**Robotic lawn mower for small gardens**

**Who and why**
- For owners of lawns up to 500 m² who want them mown without attention.
- We sell online at 20,000 a year. It travels by parcel carrier, and a mower that arrives damaged or lets in rain comes back to us.

**Mowing**
- Cuts 180 mm wide and leaves the clippings.
- Covers 500 m² at least every two days.
- Cutting height adjusts by hand over at least 25 to 55 mm, in steps of 10 mm or finer. The control survives 2 N m.
- Climbs 30 % slopes.
- Stays inside a buried signal wire.

**Power and dock**
- 28 V rechargeable supply, 1.15 h of mowing per charge, recharged in about an hour.
- Fits our dock: two sprung prongs 44 mm apart, 169 mm above the ground, ending 52 mm behind the mower's nose. It gives 29.4 V and 2.4 A.

**Size and handling**
- At most 10 kg, and 570 x 410 x 240 mm as it mows.
- Carried in one hand; the handhold takes 180 N.

**Safety**
- Meets EN 50636-2-107.
- A stop control on top. Stopping, lifting or tilting the mower halts the cutter within 2 s.
- Notices an obstacle from any side and survives hitting it at full speed.

**Environment**
- Outdoors all season, 5 to 40 °C, in sun, rain and wet clippings; splash-proof to IPX4.

**Delivery and upkeep**
- Arrives assembled, and survives 0.8 m drops in its carton.
- The owner can change battery and blades with hand tools, without opening the electronics.

## Design

**What the lawn asks for**

At 0.4 m/s a 180 mm cut covers 0.18 × 0.4 × 3600 = 259 m²/h, so 500 m² takes 1.9 h in perfect lanes. A mower that only turns at a wire overlaps; I allow a factor of three, or 5.8 h. With an hour's charging after each 1.15 h run, that is about 11 h by the clock.

On a 30 % slope (17°) a 10 kg mower needs 28 N to climb and about 9 N to roll. On 190 mm wheels that is 37 × 0.095 / 2 = 1.8 N m each. I choose 42 mm brushless gear motors of 100:1, with 3 N m rated, 6 peak and 40 rpm, which gives the 0.4 m/s.

**Which end leads**

Two driven wheels steer by their difference in speed, so one caster completes the chassis. Casters in front would send small wheels first into every rut, and each needs its own swivelling circle of 106 mm ahead of the cutter. I let the large lugged wheels lead and one 60 mm caster trail. The cutter sits between them, 125 mm behind the axle, and the battery behind that at 233 mm, where it holds the tail down when descending.

I estimate the mass centre at 75 mm behind the axle and 110 mm up. Climbing 30 % leaves (323 − 75 − 33) / 323 = 67 % of the weight on the driven wheels, so the tyres need a friction of at least 0.3 / 0.67 = 0.45. Wet grass may not give that.

**Blades that give way**

A rigid bar would pass every stone's blow to the motor. Three small blades swing on shoulder screws at 63 mm radius, and their corners reach 90 mm. At 2,900 rpm each 2.5 g blade pulls outward with 0.0025 × 304² × 0.072 = 17 N, enough to stand straight and little enough to fold back. A 55 W brushless motor drives the disc directly.

A guard of 148 mm radius rises and falls with the blades and keeps its rim 58 mm outside their tips, except at the tyres, where notches leave 49 mm, and at the caster, where a bay brings its edge within 30 mm. Its side and rear teeth reach 11 mm below the blades. In front the guard is cut back to 96.5 mm and its teeth end just above the blades, so that grass enters upright. There the bumper must keep feet away, 176 mm ahead of the tips; its lower edge is 56 mm up, so this needs a test with a foot probe. If a child's foot can reach the blades, the bumper must come lower, at a cost in ground clearance.

**One turn of the knob for the whole height**

A knob directly on a 12 mm lead screw would need 3.3 turns for 40 mm, and its scale would be ambiguous. A gear of 60 teeth on a pinion of 16 gives 45 mm a turn, so 20 to 60 mm takes 320° and each tick means one height. The motor's cup slides on two 10 mm rods beside the screw.

At 2 N m against a stop the teeth carry 2 / 0.045 = 44 N. In the acetal pinion that is 44 / (6 × 1.5 × 0.3) = 16 MPa, against a yield of some 60. Without friction the screw thrusts with 2π × (2 / 3.75) / 0.012 = 280 N. The 3 mm steel bridge on the rods takes this at the top. Counting only the 24 mm strip round the screw, less its 10 mm hole, the stress is 280 × 72 / 4 / 21 = 240 MPa against a yield of 355.

A thread this steep runs back. A spring plunger clicks into the large gear every 5 mm; at its weakest, 5 N, it holds 5 × tan 30° × 14 = 40 N mm. The 11 N cutter asks for about as much after thread friction, so I also rely on the O-ring round the knob's stem.

**A shell that feels**

A front bumper strip would miss side contacts and lifting. The whole shell therefore floats on four rubber mounts, 10 mm back, 5 forward and 7 to each side, and carries three magnets over Hall sensors. At full speed a 10 kg mower holds 0.5 × 10 × 0.4² = 0.8 J. The mounts take 0.5 × 6.4 N/mm × 10² = 0.32 J; the rings that end the float must take the rest unless the motors brake first. The caster's stem drops 12 mm when the tail is lifted, and a sensor sees its magnet leave.

The stop button's pin runs in two bushes spanning 53 mm, so that a push at the edge doesn't jam it. Its switch clears a latch that cuts the motor supply and drops the blade relay without the processor. The relay puts resistors across the blade motor.

**Wheels that don't load the gearbox**

Each axle runs in two 6902 bearings in its own housing and floats on the gearbox shaft, which passes torque only, through a key. The bearings' centres are 8.2 mm apart and the tyre's middle is 22 mm outside the outer one. A 110 N knock puts 110 × 30.2 / 8.2 = 405 N on that bearing. A side push of 50 N at the ground adds 50 × 95 / 8.2 = 580 N. The sum is about half of its static rating of some 2 kN.

**Materials and making**

At 20,000 a year moulds pay for the large pieces, and bosses, ribs and seal grooves come with them. The tub, handle, cup, guard, disc and fork are PA6-GF30 for stiffness; the shell, trim and cover are ASA, which stands sunlight. Most walls are 2.5 to 3 mm, with draft. The tub's mould needs two slides for the drive seats.

The bearing housings are die-cast zinc, because the bearings need a bored metal seat. The motor plates are stamped, the axles turned, and the wheel hubs sintered with the flats that fit the axle. The rims are moulded round these hubs, so the wheel screw clamps metal on metal. Motors, bearings, shaft seals, battery, mounts and plunger are bought.

**Leads, assembly and service**

Looms run along the tub's walls to the main board above the drive motors. The blade motor's lead has a loop for 40 mm of travel. The cover's leads let it be plugged in while held 120 mm above the tub. The wheel and blade limits add up to 2 × 2.4 + 3.5 = 8.3 A, under a 10 A fuse.

The drives go in from the sides, then rods, cup, screw, bridge and gears from above. Caster, boards and the finished cover follow; twelve screws close it on a sponge seal. Knob, lid, battery, handle, guard, disc and wheels come next, and the shell last.

A blade takes one screw. The battery has its own pocket, shut off from the electronics, but the guard covers its hatch. Changing it means four disc screws, three guard screws and four hatch screws. I accept that for a battery low down and behind the cutter.

**Check against the brief**

- Cut 180 mm: met, 180 mm over the blades' corners. The clippings stay on the lawn, as there is no catcher.
- 500 m² in two days: met on paper, about 11 h with threefold overlap.
- Height: met, 20 to 60 mm in 5 mm steps. Whether the detent holds under vibration is to be tested; if it slips, it needs a stiffer plunger.
- 2 N m on the height control: met on paper at the pinion and bridge; the knob's stem and the tub's floor are to be tested.
- 30 % slope: met on torque, 1.8 of 3 N m; grip on wet grass to be tested, and below a friction of 0.45 the tyres need deeper lugs or the weight must move toward the axle. With the power off, gear friction alone would have to hold the mower on a slope, so relays that close without power short the wheel motors' windings; any creep left is to be tested.
- Buried wire: a board at the front is for the pickup coils; to be tested.
- 28 V supply: met as the pack's rating; its seven lithium-ion cells give 25.2 V nominal and 29.4 V when full.
- 1.15 h: to be tested. Cells of 2 Ah would allow 2 × 25.2 / 1.15 = 44 W on average, well under the blade motor's rating alone. The pack's cells of 2.5 Ah allow 55 W. An hour at the dock's 2.4 A fills 2.4 Ah at most, enough for 2.4 × 25.2 / 1.15 = 53 W, still just under that rating; above 53 W the mower must draw less.
- Recharge: 2.5 Ah / 2.4 A = 63 min from empty, plus the taper; to be tested. If the taper runs long, charging must end sooner, at a cost in run time.
- Dock: met on spacing and height; the contacts stand 44 mm apart and reach 174 mm high, past the prongs at 169. Depth isn't shown: their faces lie 141.5 − 89.6 = 51.9 mm behind the nose, and the prongs end at 52. If that is the prongs' free length, their springs give only 0.1 mm and the contacts must come forward; the buyer has yet to say.
- Mass: met, 9 kg of the 10 allowed.
- Size: met, about 509 x 371 x 215 mm with the lid shut, within 570 x 410 x 240.
- Handhold, 180 N: the pull acts 38 mm below the floor and puts under 100 N on each of four screws; the handle itself is to be tested.
- EN 50636-2-107 and the 2 s stop: to be tested; I estimate 1 s. Lifting by a drive wheel is sensed only as tilt, and tilt must allow for 17° slopes, so the stop on lifting is missed there. Each drive needs a sensor for a wheel off the ground; how the sealed seat can take it has to be worked out.
- Obstacles: sensed wherever they push the shell; one that reaches into a wheel arch touches the bare tyre unfelt, one under 100 mm high beside the cutter can pass below the skirt to the guard, and a low one behind touches the handle, so "any side" is missed there. The shell's skirt must come down over the arches, beside the guard and behind the handle, within the 39 mm of width and 61 of length to spare, and still let a hand in. Its shape has to be worked out, together with mounts that suit the heavier shell. Full-speed hits on the rings are to be tested.
- IPX4, and a season outdoors at 5 to 40 °C: to be tested, first at the wiper round the sliding cup.
- Delivery: the mower leaves the line fully assembled. Carton drops are to be tested. The packing isn't in the model yet; it must carry the tub, not the floating shell.
- Owner's upkeep: met, though the battery takes eleven screws.

**Next steps**

The model that follows doesn't have what steps 1 and 4 ask for. All five steps hold up its release.

1. Stop the blades when a drive wheel is lifted.
2. Probe the front for small feet.
3. Measure how far a switched-off mower creeps on a slope.
4. Feel obstacles at the tyres, at the guard and low behind.
5. Measure the power drawn on grass.

design.py (build123d, millimetres) builds the pieces and their assembly, and ends with product, the parts list, where each made piece names the folder of its shop programs. Its other words: bodies: what moves as one, the first standing still; joins: how the copies of a body hold; joints: a tree, each at 0 in the pose drawn; stops: copies that meet at the end of a range; couples: gears, screws, belts and cables; followers: pushed along until they touch; rolls: how it runs on the floor; springs: their two ends; cables: drawn only; order: each copy with the way it comes from, and how far; show: about six seconds of the product at work; along: threaded on before the wire is fixed; yearly: how many are made in a year; spec: the ratings, loads, sizes and flows of such a product; turn: leaves its place by turning; drives: what moves each axis. Part 1 of 3:

FILE: design.py
"""Robotic lawn mower, 180 mm cut, 28 V. x = 0 at the drive axle; the caster trails at -x."""
import functools
import math

from build123d import *


WALL = 3
THIN = 2.5
DRAFT = 1.5
AXLE_Z = 95
CUTTER_X = -125

# Shell and trim. An egg outline is its tail's x and a chain of arcs (radius, degrees); a last arc closes it.
SKIRT, SKIRT_Z = (-366, [(149, 43), (198, 31), (762, 13), (691, 15)]), 150
SHOULDER, SHOULDER_Z, SHOULDER_SLOPE = (-346, [(135, 44), (176, 16), (480, 14), (669, 18)]), 165, 47
CROWN = [(-400, 173), (-340, 178), (-280, 182.5), (-220, 186.5), (-160, 191), (-100, 196), (-40, 202), (20, 205.5), (70, 203), (110, 194), (160, 176)]
CROWN_FALL = 6
FENDER_CENTRE, FENDER_R = (-10, 154, -57), 266
FRONT_CENTRE, BROW = -800, (-40, 169, 193, 17)
FRONT_X, BUMPER_X, BUMPER_TOP, BUMPER_FOOT = 117, 140, 162, 56
SILL = [(-420, 132, 1), (-250, 109, 600), (-112, 99, 14), (-88, 168, 95), (-2, 206, 100), (94.5, 178, 80), (113, BUMPER_FOOT, 3), (260, BUMPER_FOOT, 1)]
ARCH_Y = 130
FUNNEL, FUNNEL_Z, FUNNEL_FOOT, FUNNEL_SLOPE = (-290, [(72, 48), (128, 31), (484, 13), (298, 6), (76, 39)]), 184, 170, 25
OPENING = (-290, [(75, 51), (139, 24), (417, 17), (304, 6), (81, 45)])
LOBE_X, LOBE_R, LOBE_Z = -13, 66.5, 205
LOBE_LIFT = 4
NOTCH_X, NOTCH_R = 73, 112
TRIM = [(102, 76), (91, 99), (74, 122), (45, 137), (-3, 144), (-54, 147), (-100, 146), (-175, 136), (-243, 119), (-292, 91), (-321, 49), (-332, 0)]
TRIM_GAP = 0.2
TRIM_SCREWS = [(-308, 25, 169.5), (-170, 114, 177.5), (-50, 120, 191), (62, 94, 191)]
MOUNTS = [(-228, 112, 121, 18), (52, 120, 90, 15)]  # place, the way that the hull faces there
MOUNT_D, MOUNT_HIGH, MOUNT_PLATE, MOUNT_TAP, MOUNT_EAR = 15, 30, 1.5, 6.5, 11
BUMP_MAGNETS, BUMP_MAGNET = [(58, 42), (58, -42), (-314, 0)], (15, 5)
BUMP_Z, BUMP_BOSS, BUMP_RING_TOP = 154.5, 20, 159.5
FLOAT = (-10, 5)  # the shell's travel back and forward; 7 to each side

# Chassis
HULL = [(-338, 52, 16), (-282, 58, 20), (-205, 105, 40), (104, 105, 22)]
HULL_Y, HULL_DRAFT = HULL[-1][1], 1
RIM_Z, FLOOR_Z, BAY_Z, BAY_X, BAY_R = 135, 89, 64, -45, 100
RIM_OUT, GROOVE, GROOVE_DEEP, SEAL = 5.2, (0.8, -3.2), 3, (3, 4)
CASE_SCREWS = [(-318, 64, 96, 10), (-250, 89, 121, 10), (-160, 114.5, 90, 9.5), (-60, 114.5, 90, 9.5), (82, 114.5, 90, 9.5), (112.7, 36, 0, 8.7)]  # given as MOUNTS
BATTERY_X, POCKET, POCKET_TOP = -233.5, (28.5, 37), 140.5  # behind the cutter, where it holds the tail down on slopes
BATTERY_PLUG, SOCKET_HIGH = (BATTERY_X + 5.5, -20), 8.5
LEAD_FORK = (-170, -88, 122)
FACE_RING = 47  # bore of the O-rings in the bearing housings and the motor cup
HATCH_SCREWS, HATCH_GAP, HATCH_Y = [(BATTERY_X - 22, 50), (BATTERY_X + 22, 50)], 1.25, 57
HATCH_RIBS, HATCH_RIB_HIGH = ((6, 11), (4, 29)), 5.8  # count and pitch, lengthwise and across
BOARD_Z, BOARD_T = 122, 1.6
MAIN_BOARD, MAIN_HOLES = (-49, 69, 78), [(-44, 44), (48, 68)]
WIRE_BOARD, WIRE_HOLES = (72, 97, 86), [(84, 62)]
LIFT_Z, LIFT_BOARD, LIFT_HOLES = 137, (-321, -277, 28), [(-303, 22)]
HANDLE = [(-367, 0, 110), (-351, 64, 27), (-240, 64, 1)]
HANDLE_Z, HANDLE_SLOT, HANDLE_END = (43, 120), (57, -335), -286
HANDLE_LABEL, LABEL_DEEP = (27, 92, 113), 0.4
HANDLE_SCREWS = [(-326, 36), (-292, 44)]

# Cover and console
COVER_Z, ISLAND_Z, DECK_Z = 152, 164, 172
DECK = [(-236, 46, 12), (-178, 65, 100), (-118, 72, 150), (-60, 67, 60), (-21, 52, 22)]
FENCE, FENCE_Z = [(-178, 62.5, 3), (-122, 68.5, 200), (-71, 65.5, 12)], 177
BLOCK, BLOCK_STEP, BLOCK_Z, BLOCK_LABEL = (-63, -25, 37), (-55, 199.5), 205, (-48, -30, 28.5)
BEAD, BEAD_END, GATE_MARK = (-268, [(47, 50), (110, 20), (300, 25)]), -200, (-250, 0)
DIAL = [(-175, 42, 2), (-165, 52, 2), (-76, 52, 10)]
DIAL_SCREWS = [(-88, 40), (-164, 40)]
KNOB_FLANGE, KNOB_D, KNOB_Z, KNOB_FLUTES, KNOB_STEM = 80, 54, 193, 8, 14.3
STEM_FLATS = (3.7, 4.1)  # unequal, so that the knob and its scale go on one way only
PANEL, PANEL_Z, PANEL_T = [(-234, 44, 10), (-179.5, 62, 4)], 176.5, 2.2
PANEL_HOLES, PANEL_BOARD_Z = [(-223, 33), (-190, 47)], 165.5
KEYS, KEY_D = [(-221, 7), (-221, 21)], 12
KEYPAD, KEYPAD_SQUEEZE, KEYPAD_BEAD = (9, 29.5), 0.7, 0.3
DISPLAY, ROCKER, USB = (-198.5, 0), (-207, 35), (-207, -35)
LCD_PINS = [(x, 2.54 * (i - 2.5)) for x in (-11.8, 11.8) for i in range(6)]
CATCH = [(-243, 32)]
RAIN, RAIN_Z = [(-131, 82), (-119, 82)], 165.5
CONTACTS, CONTACT_HIGH, CONTACT_BACK, CONTACT_T, CONTACT_BEND = [(95, 22)], 22, 6.4, 1, 2
VENT = (-10, 88)
LID, LID_SLOPE = (-267, [(47, 45), (113, 33), (429, 14), (197, 15), (39, 63)]), 21
LID_CROWN = [(-285, 177), (-215, 194.5), (-110, 204), (-60, 205.5), (0, 204)]
LID_EDGE = [(-300, 164.5, 1), (-130, 173, 500), (-45, 180, 20), (-18, 192.5, 5), (10, 193, 1)]
LID_LAND = 71.5  # a flat for the gate
HINGE, LID_OPEN, CHEEK_Y = (-42, 193), 62, 37.3
HINGE_SEAT, HINGE_CLIP, HINGE_END = 35.7, 40.25, 42.5
CHEEK_FOOT, LID_STOP = 187, (3, 10, 36, 40.4)  # the cheeks' lower edge; the stops' half length, height, inner and outer face
STOP = [(-15, 38, 6), (12, 38, 24), (26, 0, 45)]
STOP_X, STOP_TOP, STOP_TRAVEL = 3, (209, 215), 3
STOP_GUIDE, STOP_BOSS, STOP_TIP, STOP_SHANK = (144, 198), 201.5, 7.5, 5.95
STOP_BUSH, STOP_SEAL, STOP_SPRING = (6, 8, 10), 0.85, (17, 1.1)

# Drive. Wheel pieces are drawn along z, from the tyre's inner face.
WHEEL_Y, WHEEL_W, WHEEL_R, TYRE_R, RIM_R, LUGS = 140, 34, 95, 84, 73.5, 25
WHEEL_TURN, WHEEL_HUB, WHEEL_DISC = 25, (10, 24), (12, 15)
HUB_HEX, HUB_FLANGE = 19, (27, 2)
HOOK_R, BARB = 53, 1.5
DRIVE_SCREWS, DRIVE_PINS, DRIVE_PLATE, MOTOR_PCD, PLATE_T = (31, 17), 30, (39, 28), 35, 3
PIN_HOLE, PIN_SLOT = 5.1, 1  # one of the two holes is a slot, that much longer than wide
DRIVE_BOSS = (12.6, 89, 118)  # width, inner face and top of the blind bosses
BEARING_Y, BEARING, HOUSING_END = 123, (15, 28, 7), 147
HOUSING_BORE = 27.99  # 28 M7
HOUSING_CLIP, AXLE_CLIP = (29.4, 1.2, 2.9, 4.8, 5.4, 2), (14.3, 1, 2.2, 3.6, 3.3, 1.7)  # DIN 472 28 and DIN 471 15: groove, thickness, width, lugs, gap and plier holes
BEARING_PITCH = BEARING[2] + HOUSING_CLIP[1]  # the housing's circlip lies between the two bearings
AXLE_BORE, AXLE_COLLAR, AXLE_TIP, AXLE_FLATS, KEY, CHIP_ROOM = (8.2, 23), 18, 12, 9, (3, 12, 5.2), (11.4, 2.5)

# Cutter, with the blades 30 above the floor
BLADE_Z, CUT_RANGE, BLADE_R, BLADE = 30, (20, 60), 63, (35, 18, 0.6)
GUARD_R, GUARD_Z, GUARD_FRONT, GUARD_END = 148, 43, 96.5, 46
GUARD_NOTCH = (27, 4)  # where the notch for each tyre starts, and its gap to the tyre's side
GUARD_TEETH, FIRST_TOOTH, TOOTH_PITCH = 9, 87, 9
FRONT_TEETH, FRONT_LIP, FRONT_FOOT = 13, 37, 32  # they end above the blades, so the grass comes in upright
CUP_Z, CUP_R, EAR_Z = (46, 124), 34, 107
CUTTER_PCD, HUB_PCD, HUB_Z, INSERT_HOLE = 38, 16, (38, 46.5), 5.6
MODULE, GEAR_TEETH, PINION_TEETH, GEAR_Z = 1.5, 60, 16, (160, 166)
PITCH, STARTS = 3, 4
LEAD = PITCH * STARTS
LIFT_PER_DEGREE = LEAD / 360 * GEAR_TEETH / PINION_TEETH  # the whole range takes 320 degrees
CLICK, DETENT_R, DIMPLE, DETENT_Z = 5, 14, (3.6, 30), (166.8, 184.8)  # mm of height a click
DETENT = (CUTTER_X - DETENT_R, 0)
THREAD_D, THREAD_Z, SCREW_TOP, SCREW_FLATS, STEM_TOP = 14, 93, 168, 6, 183
SCREW_X = CUTTER_X + MODULE * (GEAR_TEETH + PINION_TEETH) / 2
GUIDES, PILLARS, ROD_Z, ROD_SEAT = [(SCREW_X, 36)], [(CUTTER_X, 57)], (93, 155), 97
BRIDGE_T = 3

# Caster
CASTER_X, TRAIL, CASTER_R, CASTER_W = -303, 20, 30, 44
STEM_Z, STEM_TUBE, CASTER_DROP, CASTER_PIN = (66, 133), 115, 12, 55
STEM_CAP, STEM_SKIRT = (20, 1.2, 107, 135), 80
HOOD_T, HOOD_SWEEP = 3.5, 49
FORK_SWING = 53  # the hood's corners are rounded about the stem, to swivel inside the handle and the guard

# Plugs: place and turn on their boards
MOTOR_PLUGS, BLADE_PLUG = [(4, 69, 180), (4, -69, 0)], (-29, -69, 0)
PANEL_PLUGS = [(-32, 69, 0), (*DISPLAY, 90)]
POWER_PLUGS = [(48, -20, 90), (62, -12, 90)]
SIGNAL_PLUGS = [(-42, 24, 90), (30, 69, 0), (-42, -24, 90), (30, -69, 0), (85, -44, 90), (-282, 0, 90)]
PLUG_HIGH, PLUG_PITCH, POWER_HIGH, POWER_PITCH = 9.8, 2.5, 16.5, 3.96  # JST XH and VH, mated


# ---------------------------------------------------------------- sketch and feature helpers
def tan(angle):
    return math.tan(math.radians(angle))


def polar(radius, angle, x=0, y=0):
    return x + radius * math.cos(math.radians(angle)), y + radius * math.sin(math.radians(angle))


def both(places):
    """Each place and its mirror image across the centre plane."""
    return [(p[0], side * p[1], *p[2:]) for p in places for side in (1, -1)]


def whole(half):
    """An anticlockwise outline from its half on +y, which runs from tail to front."""
    return [(p[0], -p[1], *p[2:]) for p in half] + [p for p in half[::-1] if p[1]]


def egg(outline, z, inset=0):
    """A closed chain of tangent arcs, the same on both sides of the centre plane."""
    (x, arcs), y, heading, half = outline, 0, 180, []
    for radius, turn in [*arcs, (None, 180 - sum(a for _, a in arcs))]:
        radius = radius or y / math.sin(math.radians(heading))
        centre = polar(-radius, heading, x, y)
        half.append([(*polar(radius - inset, heading - turn * k / 2, *centre), z) for k in range(3)])
        heading -= turn
        x, y = polar(radius, heading, *centre)
    flip = lambda p: (p[0], -p[1], z)
    spans = [(flip(half[0][2]), half[0][0], half[0][2]), *half[1:-1], (half[-1][0], half[-1][2], flip(half[-1][0])), *[[flip(p) for p in arc[::-1]] for arc in half[-2:0:-1]]]
    return Wire([Edge.make_three_point_arc(*arc) for arc in spans])


def egg_cone(outline, at, z0, z1, slope, inset=0):
    """The egg outline, true at height at, leaning inward by slope degrees as it rises."""
    return Solid.make_loft([egg(outline, z, inset / math.cos(math.radians(slope)) + (z - at) * tan(slope)) for z in (z0, z1)], ruled=True)


def rounded(corners, z, inset=0):
    """An anticlockwise polygon of (x, y, radius), moved inward by inset."""
    points, arcs = [Vector(c[0], c[1], z) for c in corners], []
    for a, p, b, corner in zip(points[-1:] + points, points, points[1:] + points[:1], corners):
        u, v = (p - a).normalized(), (b - p).normalized()
        turn = math.atan2(u.cross(v).Z, u.dot(v))
        side = math.copysign(1, turn)
        radius = max(corner[2] - side * inset, 0.3)
        middle = (Vector(-u.Y, u.X) + Vector(-v.Y, v.X)).normalized()
        q = p + middle * (inset / math.cos(turn / 2))
        leg = radius * math.tan(abs(turn) / 2)
        arcs.append((q - u * leg, q + middle * (side * radius * (1 / math.cos(turn / 2) - 1)), q + v * leg))
    return Wire([e for arc, after in zip(arcs, arcs[1:] + arcs[:1]) for e in (Edge.make_three_point_arc(*arc), Edge.make_line(arc[2], after[0]))])


def rect(x0, x1, y0, y1, radius=1):
    return [(x0, y0, radius), (x1, y0, radius), (x1, y1, radius), (x0, y1, radius)]


def prism(corners, z0, z1, inset=0, draft=DRAFT):
    """The polygon from z0 to z1; it narrows toward z1 by the draft."""
    return Solid.make_loft([rounded(corners, z0, inset), rounded(corners, z1, inset + abs(z1 - z0) * tan(draft))], ruled=True)


def peg(d, z0, z1, at=(0, 0), draft=0.0):
    """A round boss or hole, d across at z0; it narrows toward z1 by the draft."""
    plane = Plane((at[0], at[1], z0), x_dir=(1, 0, 0), z_dir=(0, 0, z1 - z0))
    high = abs(z1 - z0)
    return Solid.make_cone(d / 2, d / 2 - high * tan(draft), high, plane) if draft else Solid.make_cylinder(d / 2, high, plane)


def pilot(d, z0, z1, at=(0, 0)):
    """A cored hole for a thread-forming screw."""
    return peg(d, z0, z1, at, 0.6)


def bar(d, start, end, draft=0.0):
    """A round boss or hole between two points."""
    way = Vector(end) - Vector(start)
    return Plane(start, z_dir=way).location * peg(d, 0, way.length, draft=draft)


def box(x0, x1, y0, y1, z0, z1):
    return Solid.make_box(x1 - x0, y1 - y0, z1 - z0, Plane((x0, y0, z0)))


def turned(profile, at=(0, 0)):
    """A polygon of (radius, z) revolved about an upright axis."""
    face = Face(Wire.make_polygon([(at[0] + r, at[1], z) for r, z in profile]))
    return Solid.revolve(face, 360, Axis((at[0], at[1], 0), (0, 0, 1)))


def rib(start, end, z0, z1, root=1.8, draft=0.5):
    """A rib between two places, root thick at z0."""
    way = Vector(*end[:2]) - Vector(*start[:2])
    tip = root / 2 - abs(z1 - z0) * tan(draft)
    lean = abs(z1 - z0) * tan(draft)
    plane = Plane((start[0], start[1], 0), x_dir=way, z_dir=(0, 0, 1))
    ends = [Wire.make_polygon([(a, -h, z), (way.length - a, -h, z), (way.length - a, h, z), (a, h, z)]) for a, h, z in ((0, root / 2, z0), (lean, tip, z1))]
    return plane.location * Solid.make_loft(ends, ruled=True)


def gusset(start, end, z0, z1, root=2.2):
    """A triangular rib: it runs from start to end at z0, and dies out at start at z1."""
    way = Vector(*end) - Vector(*start)
    tip = root / 2 - abs(z1 - z0) * tan(1)
    ends = [Wire.make_polygon([(0, -h, z), (long, -h, z), (long, h, z), (0, h, z)]) for long, h, z in ((way.length, root / 2, z0), (0.8, tip, z1))]
    return Plane((*start, 0), x_dir=way, z_dir=(0, 0, 1)).location * Solid.make_loft(ends, ruled=True)


def around(shape, angles, at=(0, 0)):
    return [shape.rotate(Axis((at[0], at[1], 0), (0, 0, 1)), a) for a in angles]


def spaced(count, first=0):
    return [first + 360 * i / count for i in range(count)]


def cut(*shapes):
    add(list(shapes), mode=Mode.SUBTRACT)


# ---------------------------------------------------------------- shell and trim
@functools.cache
def crown(depth):
    """All that lies under the top of the trim, less depth."""
    rows = [Wire([Edge.make_three_point_arc((x, -210, z - depth - CROWN_FALL), (x, 0, z - depth), (x, 210, z - depth - CROWN_FALL)),
                  *Wire.make_polygon([(x, 210, z - depth - CROWN_FALL), (x, 210, 10), (x, -210, 10), (x, -210, z - depth - CROWN_FALL)], close=False).edges()]) for x, z in CROWN]
    return Solid.make_loft(rows)


@functools.cache
def fenders(depth):
    """The swellings over the wheels."""
    x, y, z = FENDER_CENTRE
    left = Plane((x, y, z), x_dir=(0, 0, -1), z_dir=(0, 1, 0)).location * Solid.make_sphere(FENDER_R - depth, angle1=-25, angle2=12)
    return left, left.mirror(Plane.XZ)


def front(depth):
    """The front wall and the bumper below it, curved in plan."""
    x, nose, top = FRONT_X - depth, BUMPER_X - depth, BUMPER_TOP - depth / 2
    bulge = Edge.make_tangent_arc((nose, 0, AXLE_Z + 10), (-0.03, 0, 1), (x, 0, top))
    rest = Wire.make_polygon([(x, 0, top), (x - 2, 0, 230), (-500, 0, 230), (-500, 0, 5), (nose + 3, 0, 5), (nose, 0, AXLE_Z + 10)], close=False)
    axis = Axis((FRONT_CENTRE, 0, 0), (0, 0, 1))
    return Solid.revolve(Face(Wire([bulge, *rest.edges()])).rotate(axis, -35), 70, axis)


@functools.cache
def skin(depth):
    """The shell as one solid body, depth under its outer face."""
    outside = egg_cone(SKIRT, SKIRT_Z, 20, 225, DRAFT, depth) & front(depth)
    middle = egg_cone(SHOULDER, SHOULDER_Z, 15, 222, SHOULDER_SLOPE, depth) & crown(THIN + depth)
    x, radius, z, fall = BROW
    brow = box(x, 300, -300, 300, 150, 230) - peg(2 * (radius + (z - depth - 140) / tan(fall)), 140, 225, (x, 0), 90 - fall)
    return (middle - brow).fuse(*fenders(THIN + depth)) & outside


@functools.cache
def funnel(grow, foot):
    """The keyhole round the console, with its sloping wall."""
    radius = LOBE_R + grow * 1.1 - (LOBE_Z - foot) * tan(FUNNEL_SLOPE)
    return egg_cone(FUNNEL, FUNNEL_Z, foot, 214, -FUNNEL_SLOPE, -grow).fuse(peg(2 * radius, foot, 214, (LOBE_X, 0), -FUNNEL_SLOPE))


def lobe_relief():
    """Round the lobe the keyhole's wall ends higher, to pass over the deck as the shell floats"""
    return prism(rect(-45, 44.5, -75, 75, 5), FUNNEL_FOOT - 3, FUNNEL_FOOT + LOBE_LIFT, draft=5)


def notch(grow, foot):
    """The bay at the front that the dock's head reaches into."""
    return peg(2 * (NOTCH_R + grow - 1 - (200 - foot) * tan(4)), foot, 216, (NOTCH_X + NOTCH_R, 0), -4)


def under(edge, rise=0, reach=230):
    """All that lies below a side profile of (x, z, radius)."""
    corners = [(edge[0][0], -40, 1), (edge[-1][0], -40, 1), *edge[::-1]]
    return Solid.extrude(Plane.XZ.offset(-reach) * Face(rounded(corners, 0, -rise)), (0, -2 * reach, 0))


def sill(rise=0):
    """All that lies below the shell's edge; the arches open its skirt only."""
    return under(SILL, rise) - box(-150, 100, -ARCH_Y, ARCH_Y, 150, 230)


def shell_cups():
    """Place, floor height, width and hole of the cups for the screws of the trim and the mounts."""
    return [((x, y), z - THIN, 8, 3.3) for x, y, z in both(TRIM_SCREWS)] + [(p[:2], RIM_Z + WALL + MOUNT_HIGH, 11, 4.4) for p in both(MOUNTS)]


def bump_ribs():
    """Tie the two front bosses to the walls of the keyhole and the notch, and to the top"""
    ribs = []
    for x, y in BUMP_MAGNETS[:2]:
        for centre, reach, foot in ((LOBE_X, 29, FUNNEL_FOOT + LOBE_LIFT + 1), (NOTCH_X + NOTCH_R, 23.5, BUMPER_TOP + 4)):
            ribs.append(rib((x, y), polar(reach, math.degrees(math.atan2(-y, centre - x)), x, y), 206, foot, 2.4))
        ribs.append(gusset((x, y + math.copysign(8, y)), (x, y + math.copysign(34, y)), 204, BUMP_RING_TOP + 4, 3))
    return ribs


def make_shell():
    across, high = BUMP_MAGNET
    with BuildPart() as room:
        add(skin(WALL))
        cut(funnel(WALL, FUNNEL_FOOT), notch(WALL, BUMPER_TOP + 3))
        cut(*[peg(d + 4.4, z, 220, at, -1.5) for at, z, d, _ in shell_cups()], *[peg(BUMP_BOSS, BUMP_Z, 220, p, -0.7) for p in BUMP_MAGNETS])
        cut(*bump_ribs())
    with BuildPart() as shell:
        add(skin(0))
        cut(sill())
        cut(room.part)
        cut(funnel(0, FUNNEL_FOOT - 1), notch(0, BUMPER_TOP + 2))
        cut(lobe_relief())
        cut(*[peg(d, z + THIN, 222, at, -1.5) for at, z, d, _ in shell_cups()])
        cut(*[peg(hole, z - 1, z + 4, at) for at, z, _, hole in shell_cups()])
        cut(*[peg(across + 0.15, BUMP_Z, BUMP_Z + high, p) for p in BUMP_MAGNETS], *[peg(across - 1.5, BUMP_Z + high - 1, 222, p, -0.7) for p in BUMP_MAGNETS])
    return shell.part


@functools.cache
def trim_top(depth):
    return crown(depth).fuse(*fenders(depth)) & box(-380, 150, -190, 190, 120, 230)


def make_trim():
    edge = [(x, y, 150) for x, y in TRIM + [(x, -y) for x, y in TRIM[-2::-1]]]
    with BuildPart() as trim:
        extrude(Face(Wire([Edge.make_spline(edge), Edge.make_three_point_arc(edge[-1], (NOTCH_X, 0, 150), edge[0])])), 80, dir=(0, 0, 1))
        cut(egg_cone(OPENING, 0, 140, 240, 0), peg(2 * LOBE_R, 140, 240, (LOBE_X, 0)))
        add(trim_top(0), mode=Mode.INTERSECT)
        cut(trim_top(THIN - TRIM_GAP))
        bosses = [peg(6.2, z, 220, (x, y), -1) - pilot(2.3, z, z + 7.8, (x, y)) for x, y, z in both(TRIM_SCREWS)]
        add(Compound(bosses) & trim_top(1))
    return trim.part


# ---------------------------------------------------------------- chassis
def hull(z0, z1, inset=0):
    """The tub's outside between two heights; it narrows downward."""
    return prism(whole(HULL), z1, z0, inset + (RIM_Z - z1) * tan(HULL_DRAFT), HULL_DRAFT)


def rim(z0, z1, inset=0, draft=0):
    return prism(whole(HULL), z0, z1, inset, draft)


def tub_body(depth, top=RIM_Z):
    """The tub as one solid: a high floor over the cutter, a deep bay for the drives."""
    over_cutter = prism(rect(-400, BAY_X + depth, -150, 150), BAY_Z - 1, FLOOR_Z + depth).fuse(peg(2 * (BAY_R + depth) + 1, BAY_Z - 1, FLOOR_Z + depth, (CUTTER_X, 0), 1))
    return hull(BAY_Z + depth, top, depth) - over_cutter


def pocket(grow, z0=FLOOR_Z - 1):
    x, y = POCKET
    return prism(rect(BATTERY_X - x, BATTERY_X + x, -y, y, 1), z0, POCKET_TOP + grow, -grow - 1, 1)


def off_hull(places):
    """For each place and its mirror image: a frame there whose x points away from the hull, and the hull's distance."""
    return [(Pos(x, side * y, 0) * Rot(0, 0, side * angle), far) for x, y, angle, far in places for side in (1, -1)]


def towers():
    """Place, floor and top of the hollow towers that carry the boards."""
    return [(p, BAY_Z if p[0] > 0 else FLOOR_Z, BOARD_Z) for p in both(MAIN_HOLES + WIRE_HOLES)] + [(p, FLOOR_Z, LIFT_Z) for p in both(LIFT_HOLES)]


def tub_hollows():
    """What the underside's steel forms: the battery pocket and the towers' cores."""
    return [pocket(0), *[peg(3.4 + 2 * (top - 11 - low) * tan(1), low - 1, top - 12, p, 1) for p, low, top in towers()]]


def drive_seat(side):
    """What a slide forms in one side wall: the motor's hole with the seat of its O-ring, four blind holes, and the bosses' hollows."""
    x = DRIVE_SCREWS[0]
    hollows = [prism(rect(s * x - 3.7, s * x + 3.7, low, high), 1, -13, draft=1) for s in (1, -1) for low, high in ((-11, 11), (-28, -23))]
    return [sideways(side, HULL_Y) * shape for shape in (peg(49.5, 1, -2.3), peg(42.8, 1, -7, draft=1), *[pilot(3.9, 0.2, -13.5, p) for p in drive_holes()], *hollows)]


def drive_bosses(side):
    """Inside the wall; the drive's screws end blind in them."""
    (wide, inner, top), x = DRIVE_BOSS, DRIVE_SCREWS[0]
    stand = lambda x0, x1, y, z: prism(rect(x0, x1, *sorted((side * y, side * (HULL_Y - 2.2)))), z, BAY_Z + 1, draft=-0.6)
    return [stand(s * x - wide / 2, s * x + wide / 2, inner, top) for s in (1, -1)] + [stand(-x, x, HULL_Y - 4.6, AXLE_Z + 26)]


def face_groove(z):
    """For an O-ring of 2 mm cord, from height z to 1.5 above it."""
    r = FACE_RING / 2
    return [(r, z), (r + 2.5, z), (r + 2.55, z + 1.5), (r - 0.05, z + 1.5)]


def socket_outline(grow):
    x, y = BATTERY_PLUG
    return rect(x - 2.2 - grow, x + 2.2 + grow, y - 5.5 - grow, y + 5.5 + grow, 0.5)


def make_tub():
    inside, pad = FLOOR_Z + WALL, DRIVE_PLATE[0] + 2
    with BuildPart() as tub:
        add(tub_body(0))
        add(rim(RIM_Z, RIM_Z - 5.5, -RIM_OUT, 1))
        for place, far in off_hull(CASE_SCREWS):
            add([place * peg(8.5, RIM_Z, RIM_Z - 14, draft=1), place * rib((-far - 2, 0), (0, 0), RIM_Z - 1, RIM_Z - 13.5, 3)])
        add([box(-pad, pad, *sorted((s * (HULL_Y - 2), s * HULL_Y)), BAY_Z, RIM_Z - 5) for s in (1, -1)])
        cut(tub_body(WALL, RIM_Z + 1))
        cut(rim(RIM_Z + 1, RIM_Z - GROOVE_DEEP, GROOVE[1]) - rim(RIM_Z + 2, RIM_Z - 4, GROOVE[0]))
        add(pocket(THIN, FLOOR_Z + 1))
        add(drive_bosses(1) + drive_bosses(-1))
        add([peg(7 + 2 * (top - low) * tan(1), low + 1, top, p, 1) for p, low, top in towers()])
        add([peg(8, FLOOR_Z + 1, FLOOR_Z + 14, p, 1) for p in both(HATCH_SCREWS + HANDLE_SCREWS)])
        add([peg(16, FLOOR_Z + 1, ROD_SEAT - 0.5, p, 1) for p in both(GUIDES + PILLARS)])
        add(turned([(0, inside - 1), (11, inside - 1), (10.9, ROD_SEAT - 1), (8.6, ROD_SEAT - 1), (8.5, inside), (6.3, inside), (6.2, ROD_SEAT - 1), (0, ROD_SEAT - 1)], (SCREW_X, 0)))
        add([rib((x, -46), (x, 46), FLOOR_Z + 1, FLOOR_Z - 8, 2.4) for x in (SCREW_X - 8, SCREW_X + 8)])  # take the lead screw's thrust at its stops
        x, y, z = LEAD_FORK
        add(rib((x, y + 7), (x, 2.5 - HULL_Y), inside - 1, z + 5, 2.4) - rib((x - 3, y), (x + 3, y), z + 6, z - 2.3, 4.7))
        add(peg(2 * CUP_R + 22, FLOOR_Z + 1, ROD_SEAT - 1, (CUTTER_X, 0), 1))
        add(peg(STEM_CAP[0] + 1, FLOOR_Z + 1, STEM_TUBE, (CASTER_X, 0), 1))
        add([rib(polar(8, a, CASTER_X), polar(22, a, CASTER_X), inside - 1, STEM_CAP[2] - 2, 2.2) for a in (0, 180)])
        add(turned([(10.3, FLOOR_Z + 1), (10.5, STEM_SKIRT), (12.3, STEM_SKIRT), (12.5, FLOOR_Z + 1)], (CASTER_X, 0)))  # keeps the wheel's spray off the stem
        add([rib((x, -y), (x, y), inside - 1, inside + 8, 2) for x, y in ((-275, 54), (BATTERY_X, 78), (-185, 97))])
        cut(*tub_hollows(), *drive_seat(1), *drive_seat(-1))
        cut(peg(2 * CUP_R + 6, FLOOR_Z - 1, inside + 1, (CUTTER_X, 0)), peg(2 * CUP_R + 17, ROD_SEAT, inside, (CUTTER_X, 0)))
        cut(*[peg(d, ROD_SEAT + 1, ROD_Z[0] - deep, p) for p in both(GUIDES + PILLARS) for d, deep in ((10.4, 0), (6.4, 0.75))], peg(8.25, ROD_SEAT, inside, (SCREW_X, 0)))
        cut(*[peg(4.5, FLOOR_Z - 1, ROD_SEAT, p) for p in both(GUIDES + PILLARS)], *[pilot(2.8, RIM_Z, RIM_Z - 11.5, p) for p in both(CASE_SCREWS)])
        cut(peg(12, FLOOR_Z - 1, FLOOR_Z + 6.3, (CASTER_X, 0)), peg(12, STEM_TUBE + 1, STEM_TUBE - 6.3, (CASTER_X, 0)), peg(11.4, FLOOR_Z + 5, STEM_TUBE - 5, (CASTER_X, 0), 1))
        cut(*[pilot(2.3, top, top - 9.5, p) for p, _, top in towers()])
        cut(*[pilot(2.8, FLOOR_Z, FLOOR_Z + 12, p) for p in both(HATCH_SCREWS + HANDLE_SCREWS)])
        cut(prism(socket_outline(1.2), POCKET_TOP - 1, POCKET_TOP + 4, draft=0), prism(socket_outline(2.7), POCKET_TOP - 1, POCKET_TOP + 1, draft=0))
    return tub.part


def make_rim_seal():
    """Sponge strip, laid in the groove with its ends glued; the cover squeezes it by a quarter."""
    middle, (wide, high) = sum(GROOVE) / 2, SEAL
    with BuildPart() as seal:
        add(rim(0, high, middle - wide / 2))
        cut(rim(-1, high + 1, middle + wide / 2))
    return seal.part


def make_hatch():
    """A rim and ribs below keep it flat on its pad between the screws"""
    top, x = FLOOR_Z - HATCH_GAP, POCKET[0] + 8
    outline, root, foot = rect(BATTERY_X - x, BATTERY_X + x, -HATCH_Y, HATCH_Y, 8), top - WALL, top - WALL - HATCH_RIB_HIGH
    lengthwise, across = ([pitch * (i - (count - 1) / 2) for i in range(count)] for count, pitch in HATCH_RIBS)
    with BuildPart() as hatch:
        add(prism(outline, top, foot, draft=1))
        cut(prism(outline, root, foot - 1, WALL, -1))
        add([rib((BATTERY_X + at, 1 - HATCH_Y), (BATTERY_X + at, HATCH_Y - 1), root + 1, foot) for at in lengthwise])
        add([rib((BATTERY_X - x + 1, at), (BATTERY_X + x - 1, at), root + 1, foot) for at in across])
        add([peg(7.5, top, FLOOR_Z, p) for p in both(HATCH_SCREWS)])
        cut(*[peg(4, top - 4, FLOOR_Z + 1, p) for p in both(HATCH_SCREWS)])
    return hatch.part


def make_hatch_pad():
    """Foam that seals the pocket and presses the battery home."""
    with BuildPart() as pad:
        with BuildSketch():
            RectangleRounded(2 * POCKET[0] + 12, 2 * POCKET[1] + 16, 6)
        extrude(amount=2)
    return pad.part


def handle_body(depth):
    low, high = HANDLE_Z
    middle = FLOOR_Z - WALL / 2
    return prism(whole(HANDLE), middle, high, depth, 1).fuse(prism(whole(HANDLE), middle, low, depth, 1.5))


def handle_slot():
    low, end = HANDLE_SLOT
    top = FLOOR_Z - WALL
    face = Plane.XZ.offset(-90) * Face(rounded([(-400, low - 1.2, 1), (end, low, 3), (end, top, 1), (-400, top + 0.8, 1)], 0))
    return Solid.extrude(face, (0, -180, 0))


def handle_label():
    """The recess for the carrying label, and the room behind it."""
    half, low, high = HANDLE_LABEL
    return Solid.extrude(Plane.YZ.offset(-400) * Face(rounded(rect(-half, half, low, high, 4), 0)), (45, 0, 0)) - handle_body(LABEL_DEEP)


def make_handle():
    low, high = HANDLE_Z
    shelf = FLOOR_Z - WALL
    with BuildPart() as handle:
        add(handle_body(0))
        cut(prism(whole(HANDLE), FLOOR_Z, high + 1, 3.8, -1), prism(whole(HANDLE), shelf, low - 1, 4.2, -0.6))
        with BuildSketch(Plane.XZ):
            Polygon((HANDLE_END + 12, low - 1), (-200, low - 1), (-200, high + 1), (HANDLE_END - 2, high + 1), (HANDLE_END, FLOOR_Z), (HANDLE_END + 14, FLOOR_Z), (HANDLE_END + 14, shelf), align=None)
        extrude(amount=90, both=True, mode=Mode.SUBTRACT)
        cut(handle_slot(), handle_label(), prism(rect(CASTER_X - 20, -200, -20, 20, 19), shelf - 1, FLOOR_Z + 1, draft=0))
        for angle in (-100, -75, -50, -28, -9, 9, 28, 50, 75, 100):
            with BuildSketch(Plane((CASTER_X - 4, 0, low), x_dir=(*polar(1, angle - 90), 0), z_dir=(*polar(1, 180 + angle), 0)).offset(45)):
                Polygon((-7, -1), (7, -1), (3, 3.5), (-3, 3.5), align=None)
            extrude(amount=35, mode=Mode.SUBTRACT)
        cut(*[peg(4, shelf - 1, FLOOR_Z + 1, p) for p in both(HANDLE_SCREWS)])
    return handle.part


# ---------------------------------------------------------------- cover and console
def cover_body(depth, foot=RIM_Z):
    """The cover as one solid: lid of the tub, island, deck and hinge block."""
    x0, x1, y = BLOCK
    step_x, step_z = BLOCK_STEP
    return rim(foot, COVER_Z - depth, depth - (RIM_Z - foot) * tan(3), 3).fuse(
        egg_cone(FUNNEL, ISLAND_Z, COVER_Z - depth - 1, ISLAND_Z - depth, 8, depth - 1),
        peg(2 * (53 - depth), COVER_Z - depth - 1, ISLAND_Z - depth, (LOBE_X, 0), 8),
        prism(whole(DECK), ISLAND_Z - depth - 1, DECK_Z - depth, depth - 0.3, 2),
        peg(2 * (42.5 - depth), ISLAND_Z - depth - 1, DECK_Z - depth, (LOBE_X + 1, 0), 2),
        prism(rect(x0, x1, -y, y, 2), DECK_Z - depth - 1, step_z - depth, depth, 1),
        prism(rect(step_x, x1, -y, y, 2), step_z - depth - 1, BLOCK_Z - depth, depth + (step_z - DECK_Z) * tan(1), 1))


def hinge_bore(d, y0, y1):
    return bar(d, (HINGE[0], y0, HINGE[1]), (HINGE[0], y1, HINGE[1]))


def studs():
    """Where the studs of the rain sensor and the contacts go through the cover."""
    return [(*p, RAIN_Z) for p in RAIN] + [(*p, COVER_Z) for p in both(CONTACTS)]


def tongues():
    """The cover's ears for the case screws and the shell's mounts, each between two gussets"""
    parts, top = [], RIM_Z + WALL
    for places, half, tip in ((CASE_SCREWS, 9, 5), (MOUNTS, MOUNT_EAR + 2, MOUNT_EAR)):
        for place, far in off_hull(places):
            parts.append(place * prism([(-far - 2, -half, 0.5), (tip, -half, 4), (tip, half, 4), (-far - 2, half, 0.5)], RIM_Z, top, draft=1))
            parts += [place * gusset((-far - 2.6, y), (tip - 3, y), top - 0.5, COVER_Z - 2) for y in (half - 2, 2 - half)]
    return parts


def bump_ring(x, y):
    """Ends the shell's float all round, and has a drain"""
    back, ahead = FLOAT
    bore, at = BUMP_BOSS + ahead - back, (x + (back + ahead) / 2, y)
    drain = rib(at, (at[0], y + math.copysign(bore, y)), BUMP_RING_TOP + 1, COVER_Z - 1, 3.5, 2)
    return peg(bore + 5.4, COVER_Z, BUMP_RING_TOP, at, 1) - peg(bore - 0.08, COVER_Z - 1, BUMP_RING_TOP + 1, at, -0.7) - drain


def lid_stops():
    """The open lid's cheeks lie flat on their slopes"""
    half, high, inner, outer = LID_STOP
    cheeks = LID_POSE * box(HINGE[0], HINGE[0] + 40, -50, 50, CHEEK_FOOT, BLOCK_Z)
    return [prism(rect(HINGE[0] - half, HINGE[0] + half, *sorted((s * inner, s * outer)), 0.6), DECK_Z - 1, DECK_Z + high, draft=2) - cheeks for s in (1, -1)]


def make_cover(tapped=True):
    under_deck = DECK_Z - WALL
    with BuildPart() as cover:
        add(cover_body(0))
        add(rim(RIM_Z, RIM_Z + WALL, -RIM_OUT))
        add(tongues())
        cut(cover_body(WALL, RIM_Z - 1))
        add(prism(whole(FENCE), DECK_Z, FENCE_Z, draft=2) - prism(whole(FENCE), DECK_Z - 1, FENCE_Z + 1, 2.3, -2))
        add(prism(whole(STOP), DECK_Z, DECK_Z + 10, 2.6, 1) - prism(whole(STOP), DECK_Z - 1, DECK_Z + 11, 4.7, -1))
        add([peg(12.8, DECK_Z - 1, z, (STOP_X, 0), 0.6) for z in STOP_GUIDE])
        add([peg(6.5, under_deck + 1, under_deck - 7, p, 1) for p in both(DIAL_SCREWS)] + [peg(6.5, ISLAND_Z - 2, ISLAND_Z - 12, p, 1) for p in both(CATCH)])
        add([peg(9, DECK_Z - 1, DETENT_Z[1], DETENT, 1), peg(9, under_deck + 1, DETENT_Z[0], DETENT)])
        add((egg_cone(BEAD, ISLAND_Z, ISLAND_Z - 0.5, ISLAND_Z + 0.8, 20) - egg_cone(BEAD, ISLAND_Z, ISLAND_Z - 1, ISLAND_Z + 1, -20, 2)) & box(-300, BEAD_END, -90, 90, 0, 200))
        add([peg(8.5, ISLAND_Z - 0.5, ISLAND_Z + 0.8, p, 3) - peg(6.2, ISLAND_Z - 1, ISLAND_Z + 1, p, -3) for p in both(CATCH)])
        add(peg(22, under_deck + 1, GEAR_Z[1] + 0.8, (CUTTER_X, 0)))
        for x, y in both(CONTACTS):  # backs the contact against the dock's push
            back = x - CONTACT_BACK
            add([rib((back - 1.2, y - 6), (back - 1.2, y + 6), COVER_Z - 1, COVER_Z + CONTACT_HIGH - 1, 2.4), rib((back - 7, y), (back - 1, y), COVER_Z - 1, COVER_Z + 9, 2)])
        add(peg(10, COVER_Z - 1, COVER_Z + 2, VENT, 2))
        add(prism(rect(RAIN[0][0] - 6, RAIN[1][0] + 6, RAIN[0][1] - 5.5, RAIN[0][1] + 5.5, 5), ISLAND_Z - 1, RAIN_Z, draft=3))
        add(lid_stops())
        add([bump_ring(*p) for p in BUMP_MAGNETS])
        x0, x1, y = BLOCK_LABEL
        cut(prism(rect(x0, x1, -y, y, 1.5), BLOCK_Z + 1, BLOCK_Z - LABEL_DEEP, draft=3), peg(6, ISLAND_Z, ISLAND_Z - 0.4, GATE_MARK, 60))
        cut(prism(whole(PANEL), under_deck - 1, DECK_Z + 1, PANEL_T + 0.3, 0))
        cut(peg(KNOB_STEM + 0.5, GEAR_Z[1], DECK_Z, (CUTTER_X, 0)), peg(KNOB_STEM + 3, DECK_Z - 2.8, DECK_Z + 1, (CUTTER_X, 0)))
        (low, high), (_, seat, long), at = STOP_GUIDE, STOP_BUSH, (STOP_X, 0)
        cut(peg(7.2, low + long, high - long, at, 0.6), peg(seat, low, low + STOP_SEAL + long, at), peg(seat, high, high - long, at), peg(seat + 0.3, low, low + STOP_SEAL, at))
        cut(peg(5, DETENT_Z[1] + 1, DETENT_Z[0] - 1, DETENT) if tapped else peg(4, DETENT_Z[1], DETENT_Z[0] - 1, DETENT, 0.6))
        cut(hinge_bore(4.2, -40, 40), *[hinge_bore(10.5, s * HINGE_SEAT, s * 40) for s in (1, -1)], peg(6, COVER_Z + 3, COVER_Z - 4, VENT, 1))
        cut(*[peg(d, RIM_Z - 1, RIM_Z + WALL + 1, p) for places, d in ((CASE_SCREWS, 4), (MOUNTS, 4.4)) for p in both(places)], *[pilot(2.3, DECK_Z, DECK_Z - 8.5, p) for p in both(DIAL_SCREWS)])
        cut(*[pilot(2.3, ISLAND_Z, ISLAND_Z - 10.3, p) for p in both(CATCH)])
        cut(*[peg(d, z + 1, z - deep, (x, y)) for x, y, z in studs() for d, deep in ((4.3, 5.5), (6.4, 0.75))])
    return cover.part


def lid_crown(depth):
    rows = [Wire([Edge.make_three_point_arc((x, -100, z - depth - 9), (x, 0, z - depth), (x, 100, z - depth - 9)),
                  *Wire.make_polygon([(x, 100, z - depth - 9), (x, 100, 140), (x, -100, 140), (x, -100, z - depth - 9)], close=False).edges()]) for x, z in LID_CROWN]
    return Solid.make_loft(rows)


@functools.cache
def lid_body(depth):
    scoop = peg(2 * (64 + depth), 169 - depth, 215, (LID[0] - 59, 0), -16)
    return (egg_cone(LID, DECK_Z, 155, 210, LID_SLOPE, depth) & lid_crown(depth)) - scoop


def lid_notch():
    return box(BLOCK_STEP[0] - 4.5, 0, -CHEEK_Y, CHEEK_Y, 150, 220)


def make_lid():
    """Drawn shut."""
    with BuildPart() as fittings:
        add([prism(rect(-52, -26, s * (CHEEK_Y + 1.4) - 1.4, s * (CHEEK_Y + 1.4) + 1.4, 0.6), CHEEK_FOOT, 210, draft=-0.6) for s in (1, -1)])
        add([peg(8.4, ISLAND_Z + 2.4, 200, p, -0.7) for p in both(CATCH)])
        add(lid_body(1), mode=Mode.INTERSECT)
    with BuildPart() as lid:
        add(lid_body(0))
        cut(under(LID_EDGE), lid_body(THIN))
        add(fittings.part)
        add(prism(rect(-300, 20, -LID_LAND, LID_LAND), DECK_Z - 7, 220, draft=0.6), mode=Mode.INTERSECT)
        cut(lid_notch() & box(-100, 10, -50, 50, 195, 230), box(-30, 10, -CHEEK_Y, CHEEK_Y, 150, 220))
        cut(hinge_bore(4.15, -44, 44), hinge_bore(4.6, 44, 80), hinge_bore(4.6, -80, -44))
        cut(*[peg(5.15, ISLAND_Z, ISLAND_Z + 5.4, p) for p in both(CATCH)], *[peg(4.4, ISLAND_Z + 5, 200, p, 0.6) & lid_body(THIN) for p in both(CATCH)])
    return lid.part


def make_hinge_pin():
    """Two DIN 6799 grooves; the clips hold the lid's cheeks against the friction washers."""
    half = [(2, HINGE_CLIP), (1.6, HINGE_CLIP), (1.6, HINGE_CLIP + 0.65), (2, HINGE_CLIP + 0.65), (2, HINGE_END - 0.4), (1.6, HINGE_END), (0, HINGE_END)]
    with BuildPart() as pin:
        add(turned([(r, -z) for r, z in half[::-1]] + half))
    return pin.part


def stop_body(depth):
    foot = DECK_Z + STOP_TRAVEL
    rear, ahead = STOP_TOP
    above = Plane((STOP[0][0], 0, rear - depth), x_dir=(38, 0, ahead - rear), z_dir=(rear - ahead, 0, 38)).location * box(-30, 70, -60, 60, 0, 30)
    return prism(whole(STOP), foot - bool(depth), ahead + 2, depth, 1) - above


def make_stop_button():
    with BuildPart() as button:
        add(stop_body(0))
        fillet(button.faces().sort_by(Axis.Z)[-1].edges(), 2.5)
        cut(stop_body(2.2))
        add(peg(10.5, STOP_BOSS, 220, (STOP_X, 0), -1) & stop_body(1))
        add(Compound(around(rib((STOP_X + 4, 0), (STOP_X + 9.5, 0), 214, STOP_BOSS, 2), spaced(4), (STOP_X, 0))) & stop_body(1))  # the spring's seat
        cut(peg(5.4, STOP_BOSS, STOP_BOSS + 0.4, (STOP_X, 0), 30), peg(4.9, STOP_BOSS, STOP_BOSS + STOP_TIP + 0.5, (STOP_X, 0)))
    return button.part


def stop_pin_profile():
    r, shoulder = STOP_SHANK / 2, STOP_BOSS - STOP_GUIDE[0]
    return [(0, -2.5), (4.6, -2.5), (5, -2.1), (5, 0), (r, 0), (r, shoulder), (2.5, shoulder), (2.5, shoulder + STOP_TIP - 0.5), (2, shoulder + STOP_TIP), (0, shoulder + STOP_TIP)]

def make_stop_pin():
    """Its head keeps the button in and presses the switch; the knurled tip is pressed into the button."""
    with BuildPart() as pin:
        add(turned(stop_pin_profile()))
    return pin.part


def make_stop_spring():
    outer, wire = STOP_SPRING
    with BuildPart() as spring:
        add(make_ring(outer - 2 * wire, outer, STOP_BOSS - DECK_Z))
    return spring.part


def make_dial_plate():
    top = DECK_Z + WALL
    with BuildPart() as plate:
        add(prism(whole(DIAL), DECK_Z, top, draft=1))
        cut(peg(KNOB_FLANGE + 1.5, top - 1, top + 1, (CUTTER_X, 0)), peg(KNOB_STEM + 0.3, DECK_Z - 1, top, (CUTTER_X, 0)), peg(9.3, DECK_Z - 1, top, DETENT))
        cut(*[peg(6.2, top - 1.5, top + 1, p) for p in both(DIAL_SCREWS)], *[peg(3.3, DECK_Z - 1, top, p) for p in both(DIAL_SCREWS)])
        with BuildSketch(Plane.XY.offset(top)):
            with Locations((CUTTER_X + 46, 0)):
                RegularPolygon(3.4, 3, rotation=180)
        extrude(amount=-0.4, mode=Mode.SUBTRACT)
    return plate.part


def with_flat(d, flat, z0, z1):
    """A round section with one flat, that far from the axis."""
    return peg(d, z0, z1) - box(flat, d, -d, d, min(z0, z1) - 1, max(z0, z1) + 1)


def dial_stem(play):
    """The gear's stem with its two flats, on which the knob sits."""
    flats = [prism(rect(far + play / 2, 20, -10, 10), STEM_TOP - 11, STEM_TOP + 1, draft=-0.6).rotate(Axis.Z, turn) for far, turn in zip(STEM_FLATS, (0, 180))]
    return peg(10 + play, GEAR_Z[1], STEM_TOP, draft=0.6).cut(*flats)


def clicks():
    """The dial's angle at each step of height, from the lowest."""
    return [(z - BLADE_Z) / LIFT_PER_DEGREE for z in range(CUT_RANGE[0], CUT_RANGE[1] + 1, CLICK)]


def make_knob():
    foot, r = DECK_Z + 2.2, KNOB_D / 2
    flutes = lambda grow, z: around(peg(12 + 2 * grow, z, KNOB_Z + 1, (r + 1.8, 0), -3), spaced(KNOB_FLUTES, 22.5))
    with BuildPart() as room:
        add(turned([(KNOB_STEM / 2, foot - 1), (r - 2.3, foot - 1), (r - 3.4, KNOB_Z - THIN), (17, KNOB_Z - THIN), (14, KNOB_Z - 5), (KNOB_STEM / 2 + 0.25, KNOB_Z - 5)]))
        cut(*flutes(2, foot - 2))
    with BuildPart() as knob:
        add(turned([(0, GEAR_Z[1] + 0.5), (KNOB_STEM / 2 - 0.6, GEAR_Z[1] + 0.5), (KNOB_STEM / 2 - 0.07, GEAR_Z[1] + 1.5), (KNOB_STEM / 2, foot), (KNOB_FLANGE / 2, foot), (KNOB_FLANGE / 2, foot + 1.4), (KNOB_FLANGE / 2 - 0.8, foot + 2.2),
                    (r, foot + 2.2), (r - 0.9, KNOB_Z - 1.6), (r - 2.4, KNOB_Z), (16.5, KNOB_Z), (13, KNOB_Z - 1.5), (13, KNOB_Z - 3), (0, KNOB_Z - 3)]))
        cut(*flutes(0, foot + 2.2), room.part)
        cut(dial_stem(0.12), peg(4, STEM_TOP - 1, KNOB_Z), peg(8.5, KNOB_Z, STEM_TOP + THIN, draft=2))
        with BuildSketch(Plane.XY.offset(foot + 2.2)):  # a tick for each click, longer as the cut gets higher
            for i, angle in enumerate(clicks()):
                with PolarLocations(KNOB_FLANGE / 2 - 1.5, 1, -angle):
                    Rectangle(2 + i, 0.8, align=(Align.MAX, Align.CENTER))
        extrude(amount=-0.3, mode=Mode.SUBTRACT)
    return knob.part


def make_knob_cap():
    """Self-adhesive; it is prised off to reach the knob's screw, and carries the bars of the height scale."""
    with BuildPart() as cap:
        Cylinder(13, 1.5, align=(Align.CENTER, Align.CENTER, Align.MIN))
        with BuildSketch(Plane.XY.offset(1.5)):
            for i in range(5):
                with Locations((-8, 5.5 - 3.2 * i)):
                    Rectangle(5 + 2.6 * i, 1.2, align=(Align.MIN, Align.CENTER))
        extrude(amount=-0.4, mode=Mode.SUBTRACT)
    return cap.part


def make_panel():
    ceiling = PANEL_Z - PANEL_T
    with BuildPart() as panel:
        add(prism(whole(PANEL), DECK_Z, PANEL_Z, draft=2))
        fillet(panel.faces().sort_by(Axis.Z)[-1].edges(), 1.2)
        cut(prism(whole(PANEL), DECK_Z - 1, ceiling, PANEL_T, 2))
        cut(prism(whole(PANEL), PANEL_Z - 0.3, PANEL_Z + 1, 2.6, 0) - prism(whole(PANEL), PANEL_Z - 1, PANEL_Z + 2, 3.2, 0))
        add([peg(6.4, ceiling, PANEL_BOARD_Z, p, 1) for p in both(PANEL_HOLES)])
        cut(*[pilot(2.3, PANEL_BOARD_Z, ceiling, p) for p in both(PANEL_HOLES)])
        with BuildSketch(Plane.XY.offset(PANEL_Z)):
            with Locations(*both(KEYS)):
                Circle(KEY_D / 2 + 0.25)
            with Locations(ROCKER):
                Circle(7.5)
            with Locations(DISPLAY):
                RectangleRounded(21, 41, 1)
            with Locations(USB):
                RectangleRounded(15, 7.5, 1)
        extrude(amount=-PANEL_T, mode=Mode.SUBTRACT)
        with BuildSketch(Plane.XY.offset(PANEL_Z)):
            with Locations(DISPLAY):
                RectangleRounded(24.2, 44.2, 1.6)
        extrude(amount=-1, mode=Mode.SUBTRACT)
    return panel.part


def make_window():
    with BuildPart() as window:
        with BuildSketch():
            RectangleRounded(24, 44, 1.5)
        extrude(amount=1)
    return window.part


def make_keypad():
    """The board squeezes its wall against the panel, which seals the keys' holes."""
    ceiling, foot = PANEL_Z - PANEL_T, PANEL_BOARD_Z - KEYPAD_SQUEEZE
    outline = rect(KEYS[0][0] - KEYPAD[0], KEYS[0][0] + KEYPAD[0], -KEYPAD[1], KEYPAD[1], 5)
    with BuildPart() as pad:
        add(prism(outline, foot, ceiling, draft=1))
        cut(prism(outline, foot - 1, ceiling - 0.7, 1.2, 1))
        add(prism(outline, ceiling, ceiling + KEYPAD_BEAD, 0.4, 0) - prism(outline, ceiling, ceiling + 1, 1.3, 0))
        add([peg(KEY_D, ceiling, PANEL_Z + 1, p, 2) for p in both(KEYS)] + [peg(4, ceiling - 0.7, PANEL_BOARD_Z + 5.45 + KEYPAD_BEAD, p, 2) for p in both(KEYS)])
    return pad.part


def make_usb_cap():
    with BuildPart() as cap:
        with BuildSketch():
            RectangleRounded(23, 11.5, 2)
            with Locations((0, -7)):
                RectangleRounded(7, 8, 1.5)
        extrude(amount=2.4)
        with BuildSketch():
            RectangleRounded(15.3, 7.8, 1)
            Rectangle(13.1, 5.7, mode=Mode.SUBTRACT)
        extrude(amount=-PANEL_T)  # this skirt is squeezed between panel and socket
    return cap.part


def make_contact():
    """An angle that stands above the bumper; the dock's sprung prong butts against it."""
    t, r = CONTACT_T, CONTACT_BEND
    with BuildPart() as angle:
        with BuildSketch(Plane.XZ):
            with BuildLine():
                foot = Line((6, 0), (r + t - CONTACT_BACK, 0))
                knee = JernArc(foot @ 1, foot % 1, r + t, -90)
                face = Polyline(knee @ 1, (-CONTACT_BACK, CONTACT_HIGH), (t - CONTACT_BACK, CONTACT_HIGH), (t - CONTACT_BACK, r + t))
                inner = JernArc(face @ 1, (0, -1), r, 90)
                Polyline(inner @ 1, (6, t), (6, 0))
            make_face()
        extrude(amount=6, both=True)
        cut(peg(4, -1, 2))  # for a self-clinching M4 stud
    return angle.part


# ---------------------------------------------------------------- wheels and drives
def hexagon(across, z0, z1):
    return prism([(*polar(across / math.sqrt(3), a), 1) for a in spaced(6)], z0, z1, draft=0)


def axle_tip(play, z0, z1):
    """The axle's end with its two flats."""
    half = (AXLE_FLATS + play) / 2
    return peg(AXLE_TIP + play, z0, z1) & box(-AXLE_TIP, AXLE_TIP, -half, half, z0, z1)


def make_wheel_hub():
    """The rim is moulded round it; the wheel's screw clamps it against the axle's shoulder, metal on metal."""
    (low, high), (flange, t) = WHEEL_HUB, HUB_FLANGE
    with BuildPart() as hub:
        add([peg(flange, low - t, low), hexagon(HUB_HEX, low, high)])
        cut(axle_tip(0.08, low - t - 1, high + 1))
    return hub.part


def tyre_keys(grow=0):
    return around(prism(rect(RIM_R - 1.5, RIM_R + 1.5 + grow, -1.5 - grow, 1.5 + grow, 0.5), WHEEL_DISC[0], 26, draft=0.6), spaced(5))


def tyre_barbs(grow=0):
    """Keep the tyre from walking off outward; the keys' ends stop it inward."""
    low = WHEEL_DISC[0] - grow
    ring = turned([(RIM_R - 1, low), (RIM_R + BARB, low), (RIM_R + BARB - 0.05, low + 1), (RIM_R - 1, low + 7 + 2 * grow)])
    return around(ring & prism(rect(RIM_R - 6, RIM_R + 6, -11 - grow, 11 + grow), low - 1, low + 9, draft=1), spaced(5, 36))


def make_rim():
    low, high = WHEEL_DISC
    with BuildPart() as wheel:
        add(turned([(0, WHEEL_HUB[0]), (13.6, WHEEL_HUB[0]), (13.7, low), (RIM_R - 3.2, low), (RIM_R - 3, 0), (RIM_R - 0.5, 0), (RIM_R - 0.1, 0.6), (RIM_R, low), (RIM_R - 0.25, WHEEL_W - 0.5), (RIM_R - 0.8, WHEEL_W),
                    (RIM_R - 2.5, WHEEL_W), (RIM_R - 3, WHEEL_W - 0.5), (RIM_R - 3.3, high), (13.8, high), (13.6, WHEEL_HUB[1]), (0, WHEEL_HUB[1])]))
        add(around(rib((21, 0), (RIM_R - 2, 0), low + 1, 3, 2.2), spaced(12, 15)))
        add(tyre_keys() + tyre_barbs())
        cut(hexagon(HUB_HEX, WHEEL_HUB[0] - 1, WHEEL_HUB[1] + 1), *around(box(HOOK_R - 3.2, HOOK_R, -4.3, 4.3, low - 1, high + 1), spaced(3)))
    return wheel.part


def make_tyre():
    with BuildPart() as tyre:
        with BuildSketch():
            Circle(TYRE_R)
            with PolarLocations(0, LUGS, -90 - WHEEL_TURN):
                Polygon((TYRE_R - 1, -3.8), (WHEEL_R, -1.1), (WHEEL_R, 1.1), (TYRE_R - 1, 3.8), align=None)
            Circle(RIM_R - 0.3, mode=Mode.SUBTRACT)
        extrude(amount=WHEEL_W - 0.5)
        cut(*around(box(RIM_R - 2, RIM_R + 1.6, -1.5, 1.5, -1, 26), spaced(5)))
        cut(*tyre_barbs(0.2))
    return tyre.part


def hubcap_windows():
    return around(box(HOOK_R, HOOK_R + 3.5, -4, 4, WHEEL_DISC[0], 30), spaced(3))


def make_hubcap():
    low, high = WHEEL_DISC
    floor, face = high + 6, WHEEL_W - 0.7
    pad = [(27, -6, 2), (41, -17, 3), (58, -14, 2), (61, 0, 20), (58, 14, 2), (41, 17, 3), (27, 6, 2)]
    with BuildPart() as cap:
        add(turned([(0, face - 3.2), (15.2, face - 3.2), (15.8, floor - 2), (57.5, floor - 2), (57.7, high), (59.3, high), (59.5, floor - 2), (63.5, floor - 2), (68, face - 2), (RIM_R - 3.3, face - 2), (RIM_R - 3.3, face),
                    (66.3, face), (61.8, floor), (18, floor), (17.3, face - 2), (16, face - 1), (0, face - 1)]))
        add(around(prism(pad, floor - 1, floor + 7, draft=8), spaced(3, 60)))
        cut(*around(prism(pad, floor - 2.5, floor + 5, 2, 8) - peg(130, floor - 4, floor - 2), spaced(3, 60)))
        dish = peg(2 * 63, floor - 1, face, draft=-20)
        for side in (1, -1):
            root, elbow, tip = polar(16.6, side * 16), polar(41, side * 14), polar(70, side * 37)
            add(around(rib(root, polar(42, side * 14), floor - 1, face - 2, 3.4, 2), spaced(3)) + around(rib(elbow, tip, floor - 1, face - 3, 3.4, 2) & dish, spaced(3)))
        with BuildSketch(Plane.XZ, *[Plane.XZ.rotated((0, 0, a)) for a in (120, 240)]):
            Polygon((HOOK_R - 1.6, floor - 1), (HOOK_R - 1.4, low - 3), (HOOK_R - 0.5, low - 3), (HOOK_R + 0.6, low - 0.6), (HOOK_R + 0.6, low), (HOOK_R, low), (HOOK_R, floor - 1), align=None)
        extrude(amount=4, both=True)
        cut(*hubcap_windows())
    return cap.part


def drive_holes():
    return [(a * DRIVE_SCREWS[0], b * DRIVE_SCREWS[1]) for a in (1, -1) for b in (1, -1)]


def drive_outline():
    x, y = DRIVE_PLATE
    return rect(-x, x, -y, y, 10)


def drive_pins():
    return [(-DRIVE_PINS, 0), (DRIVE_PINS, 0)]
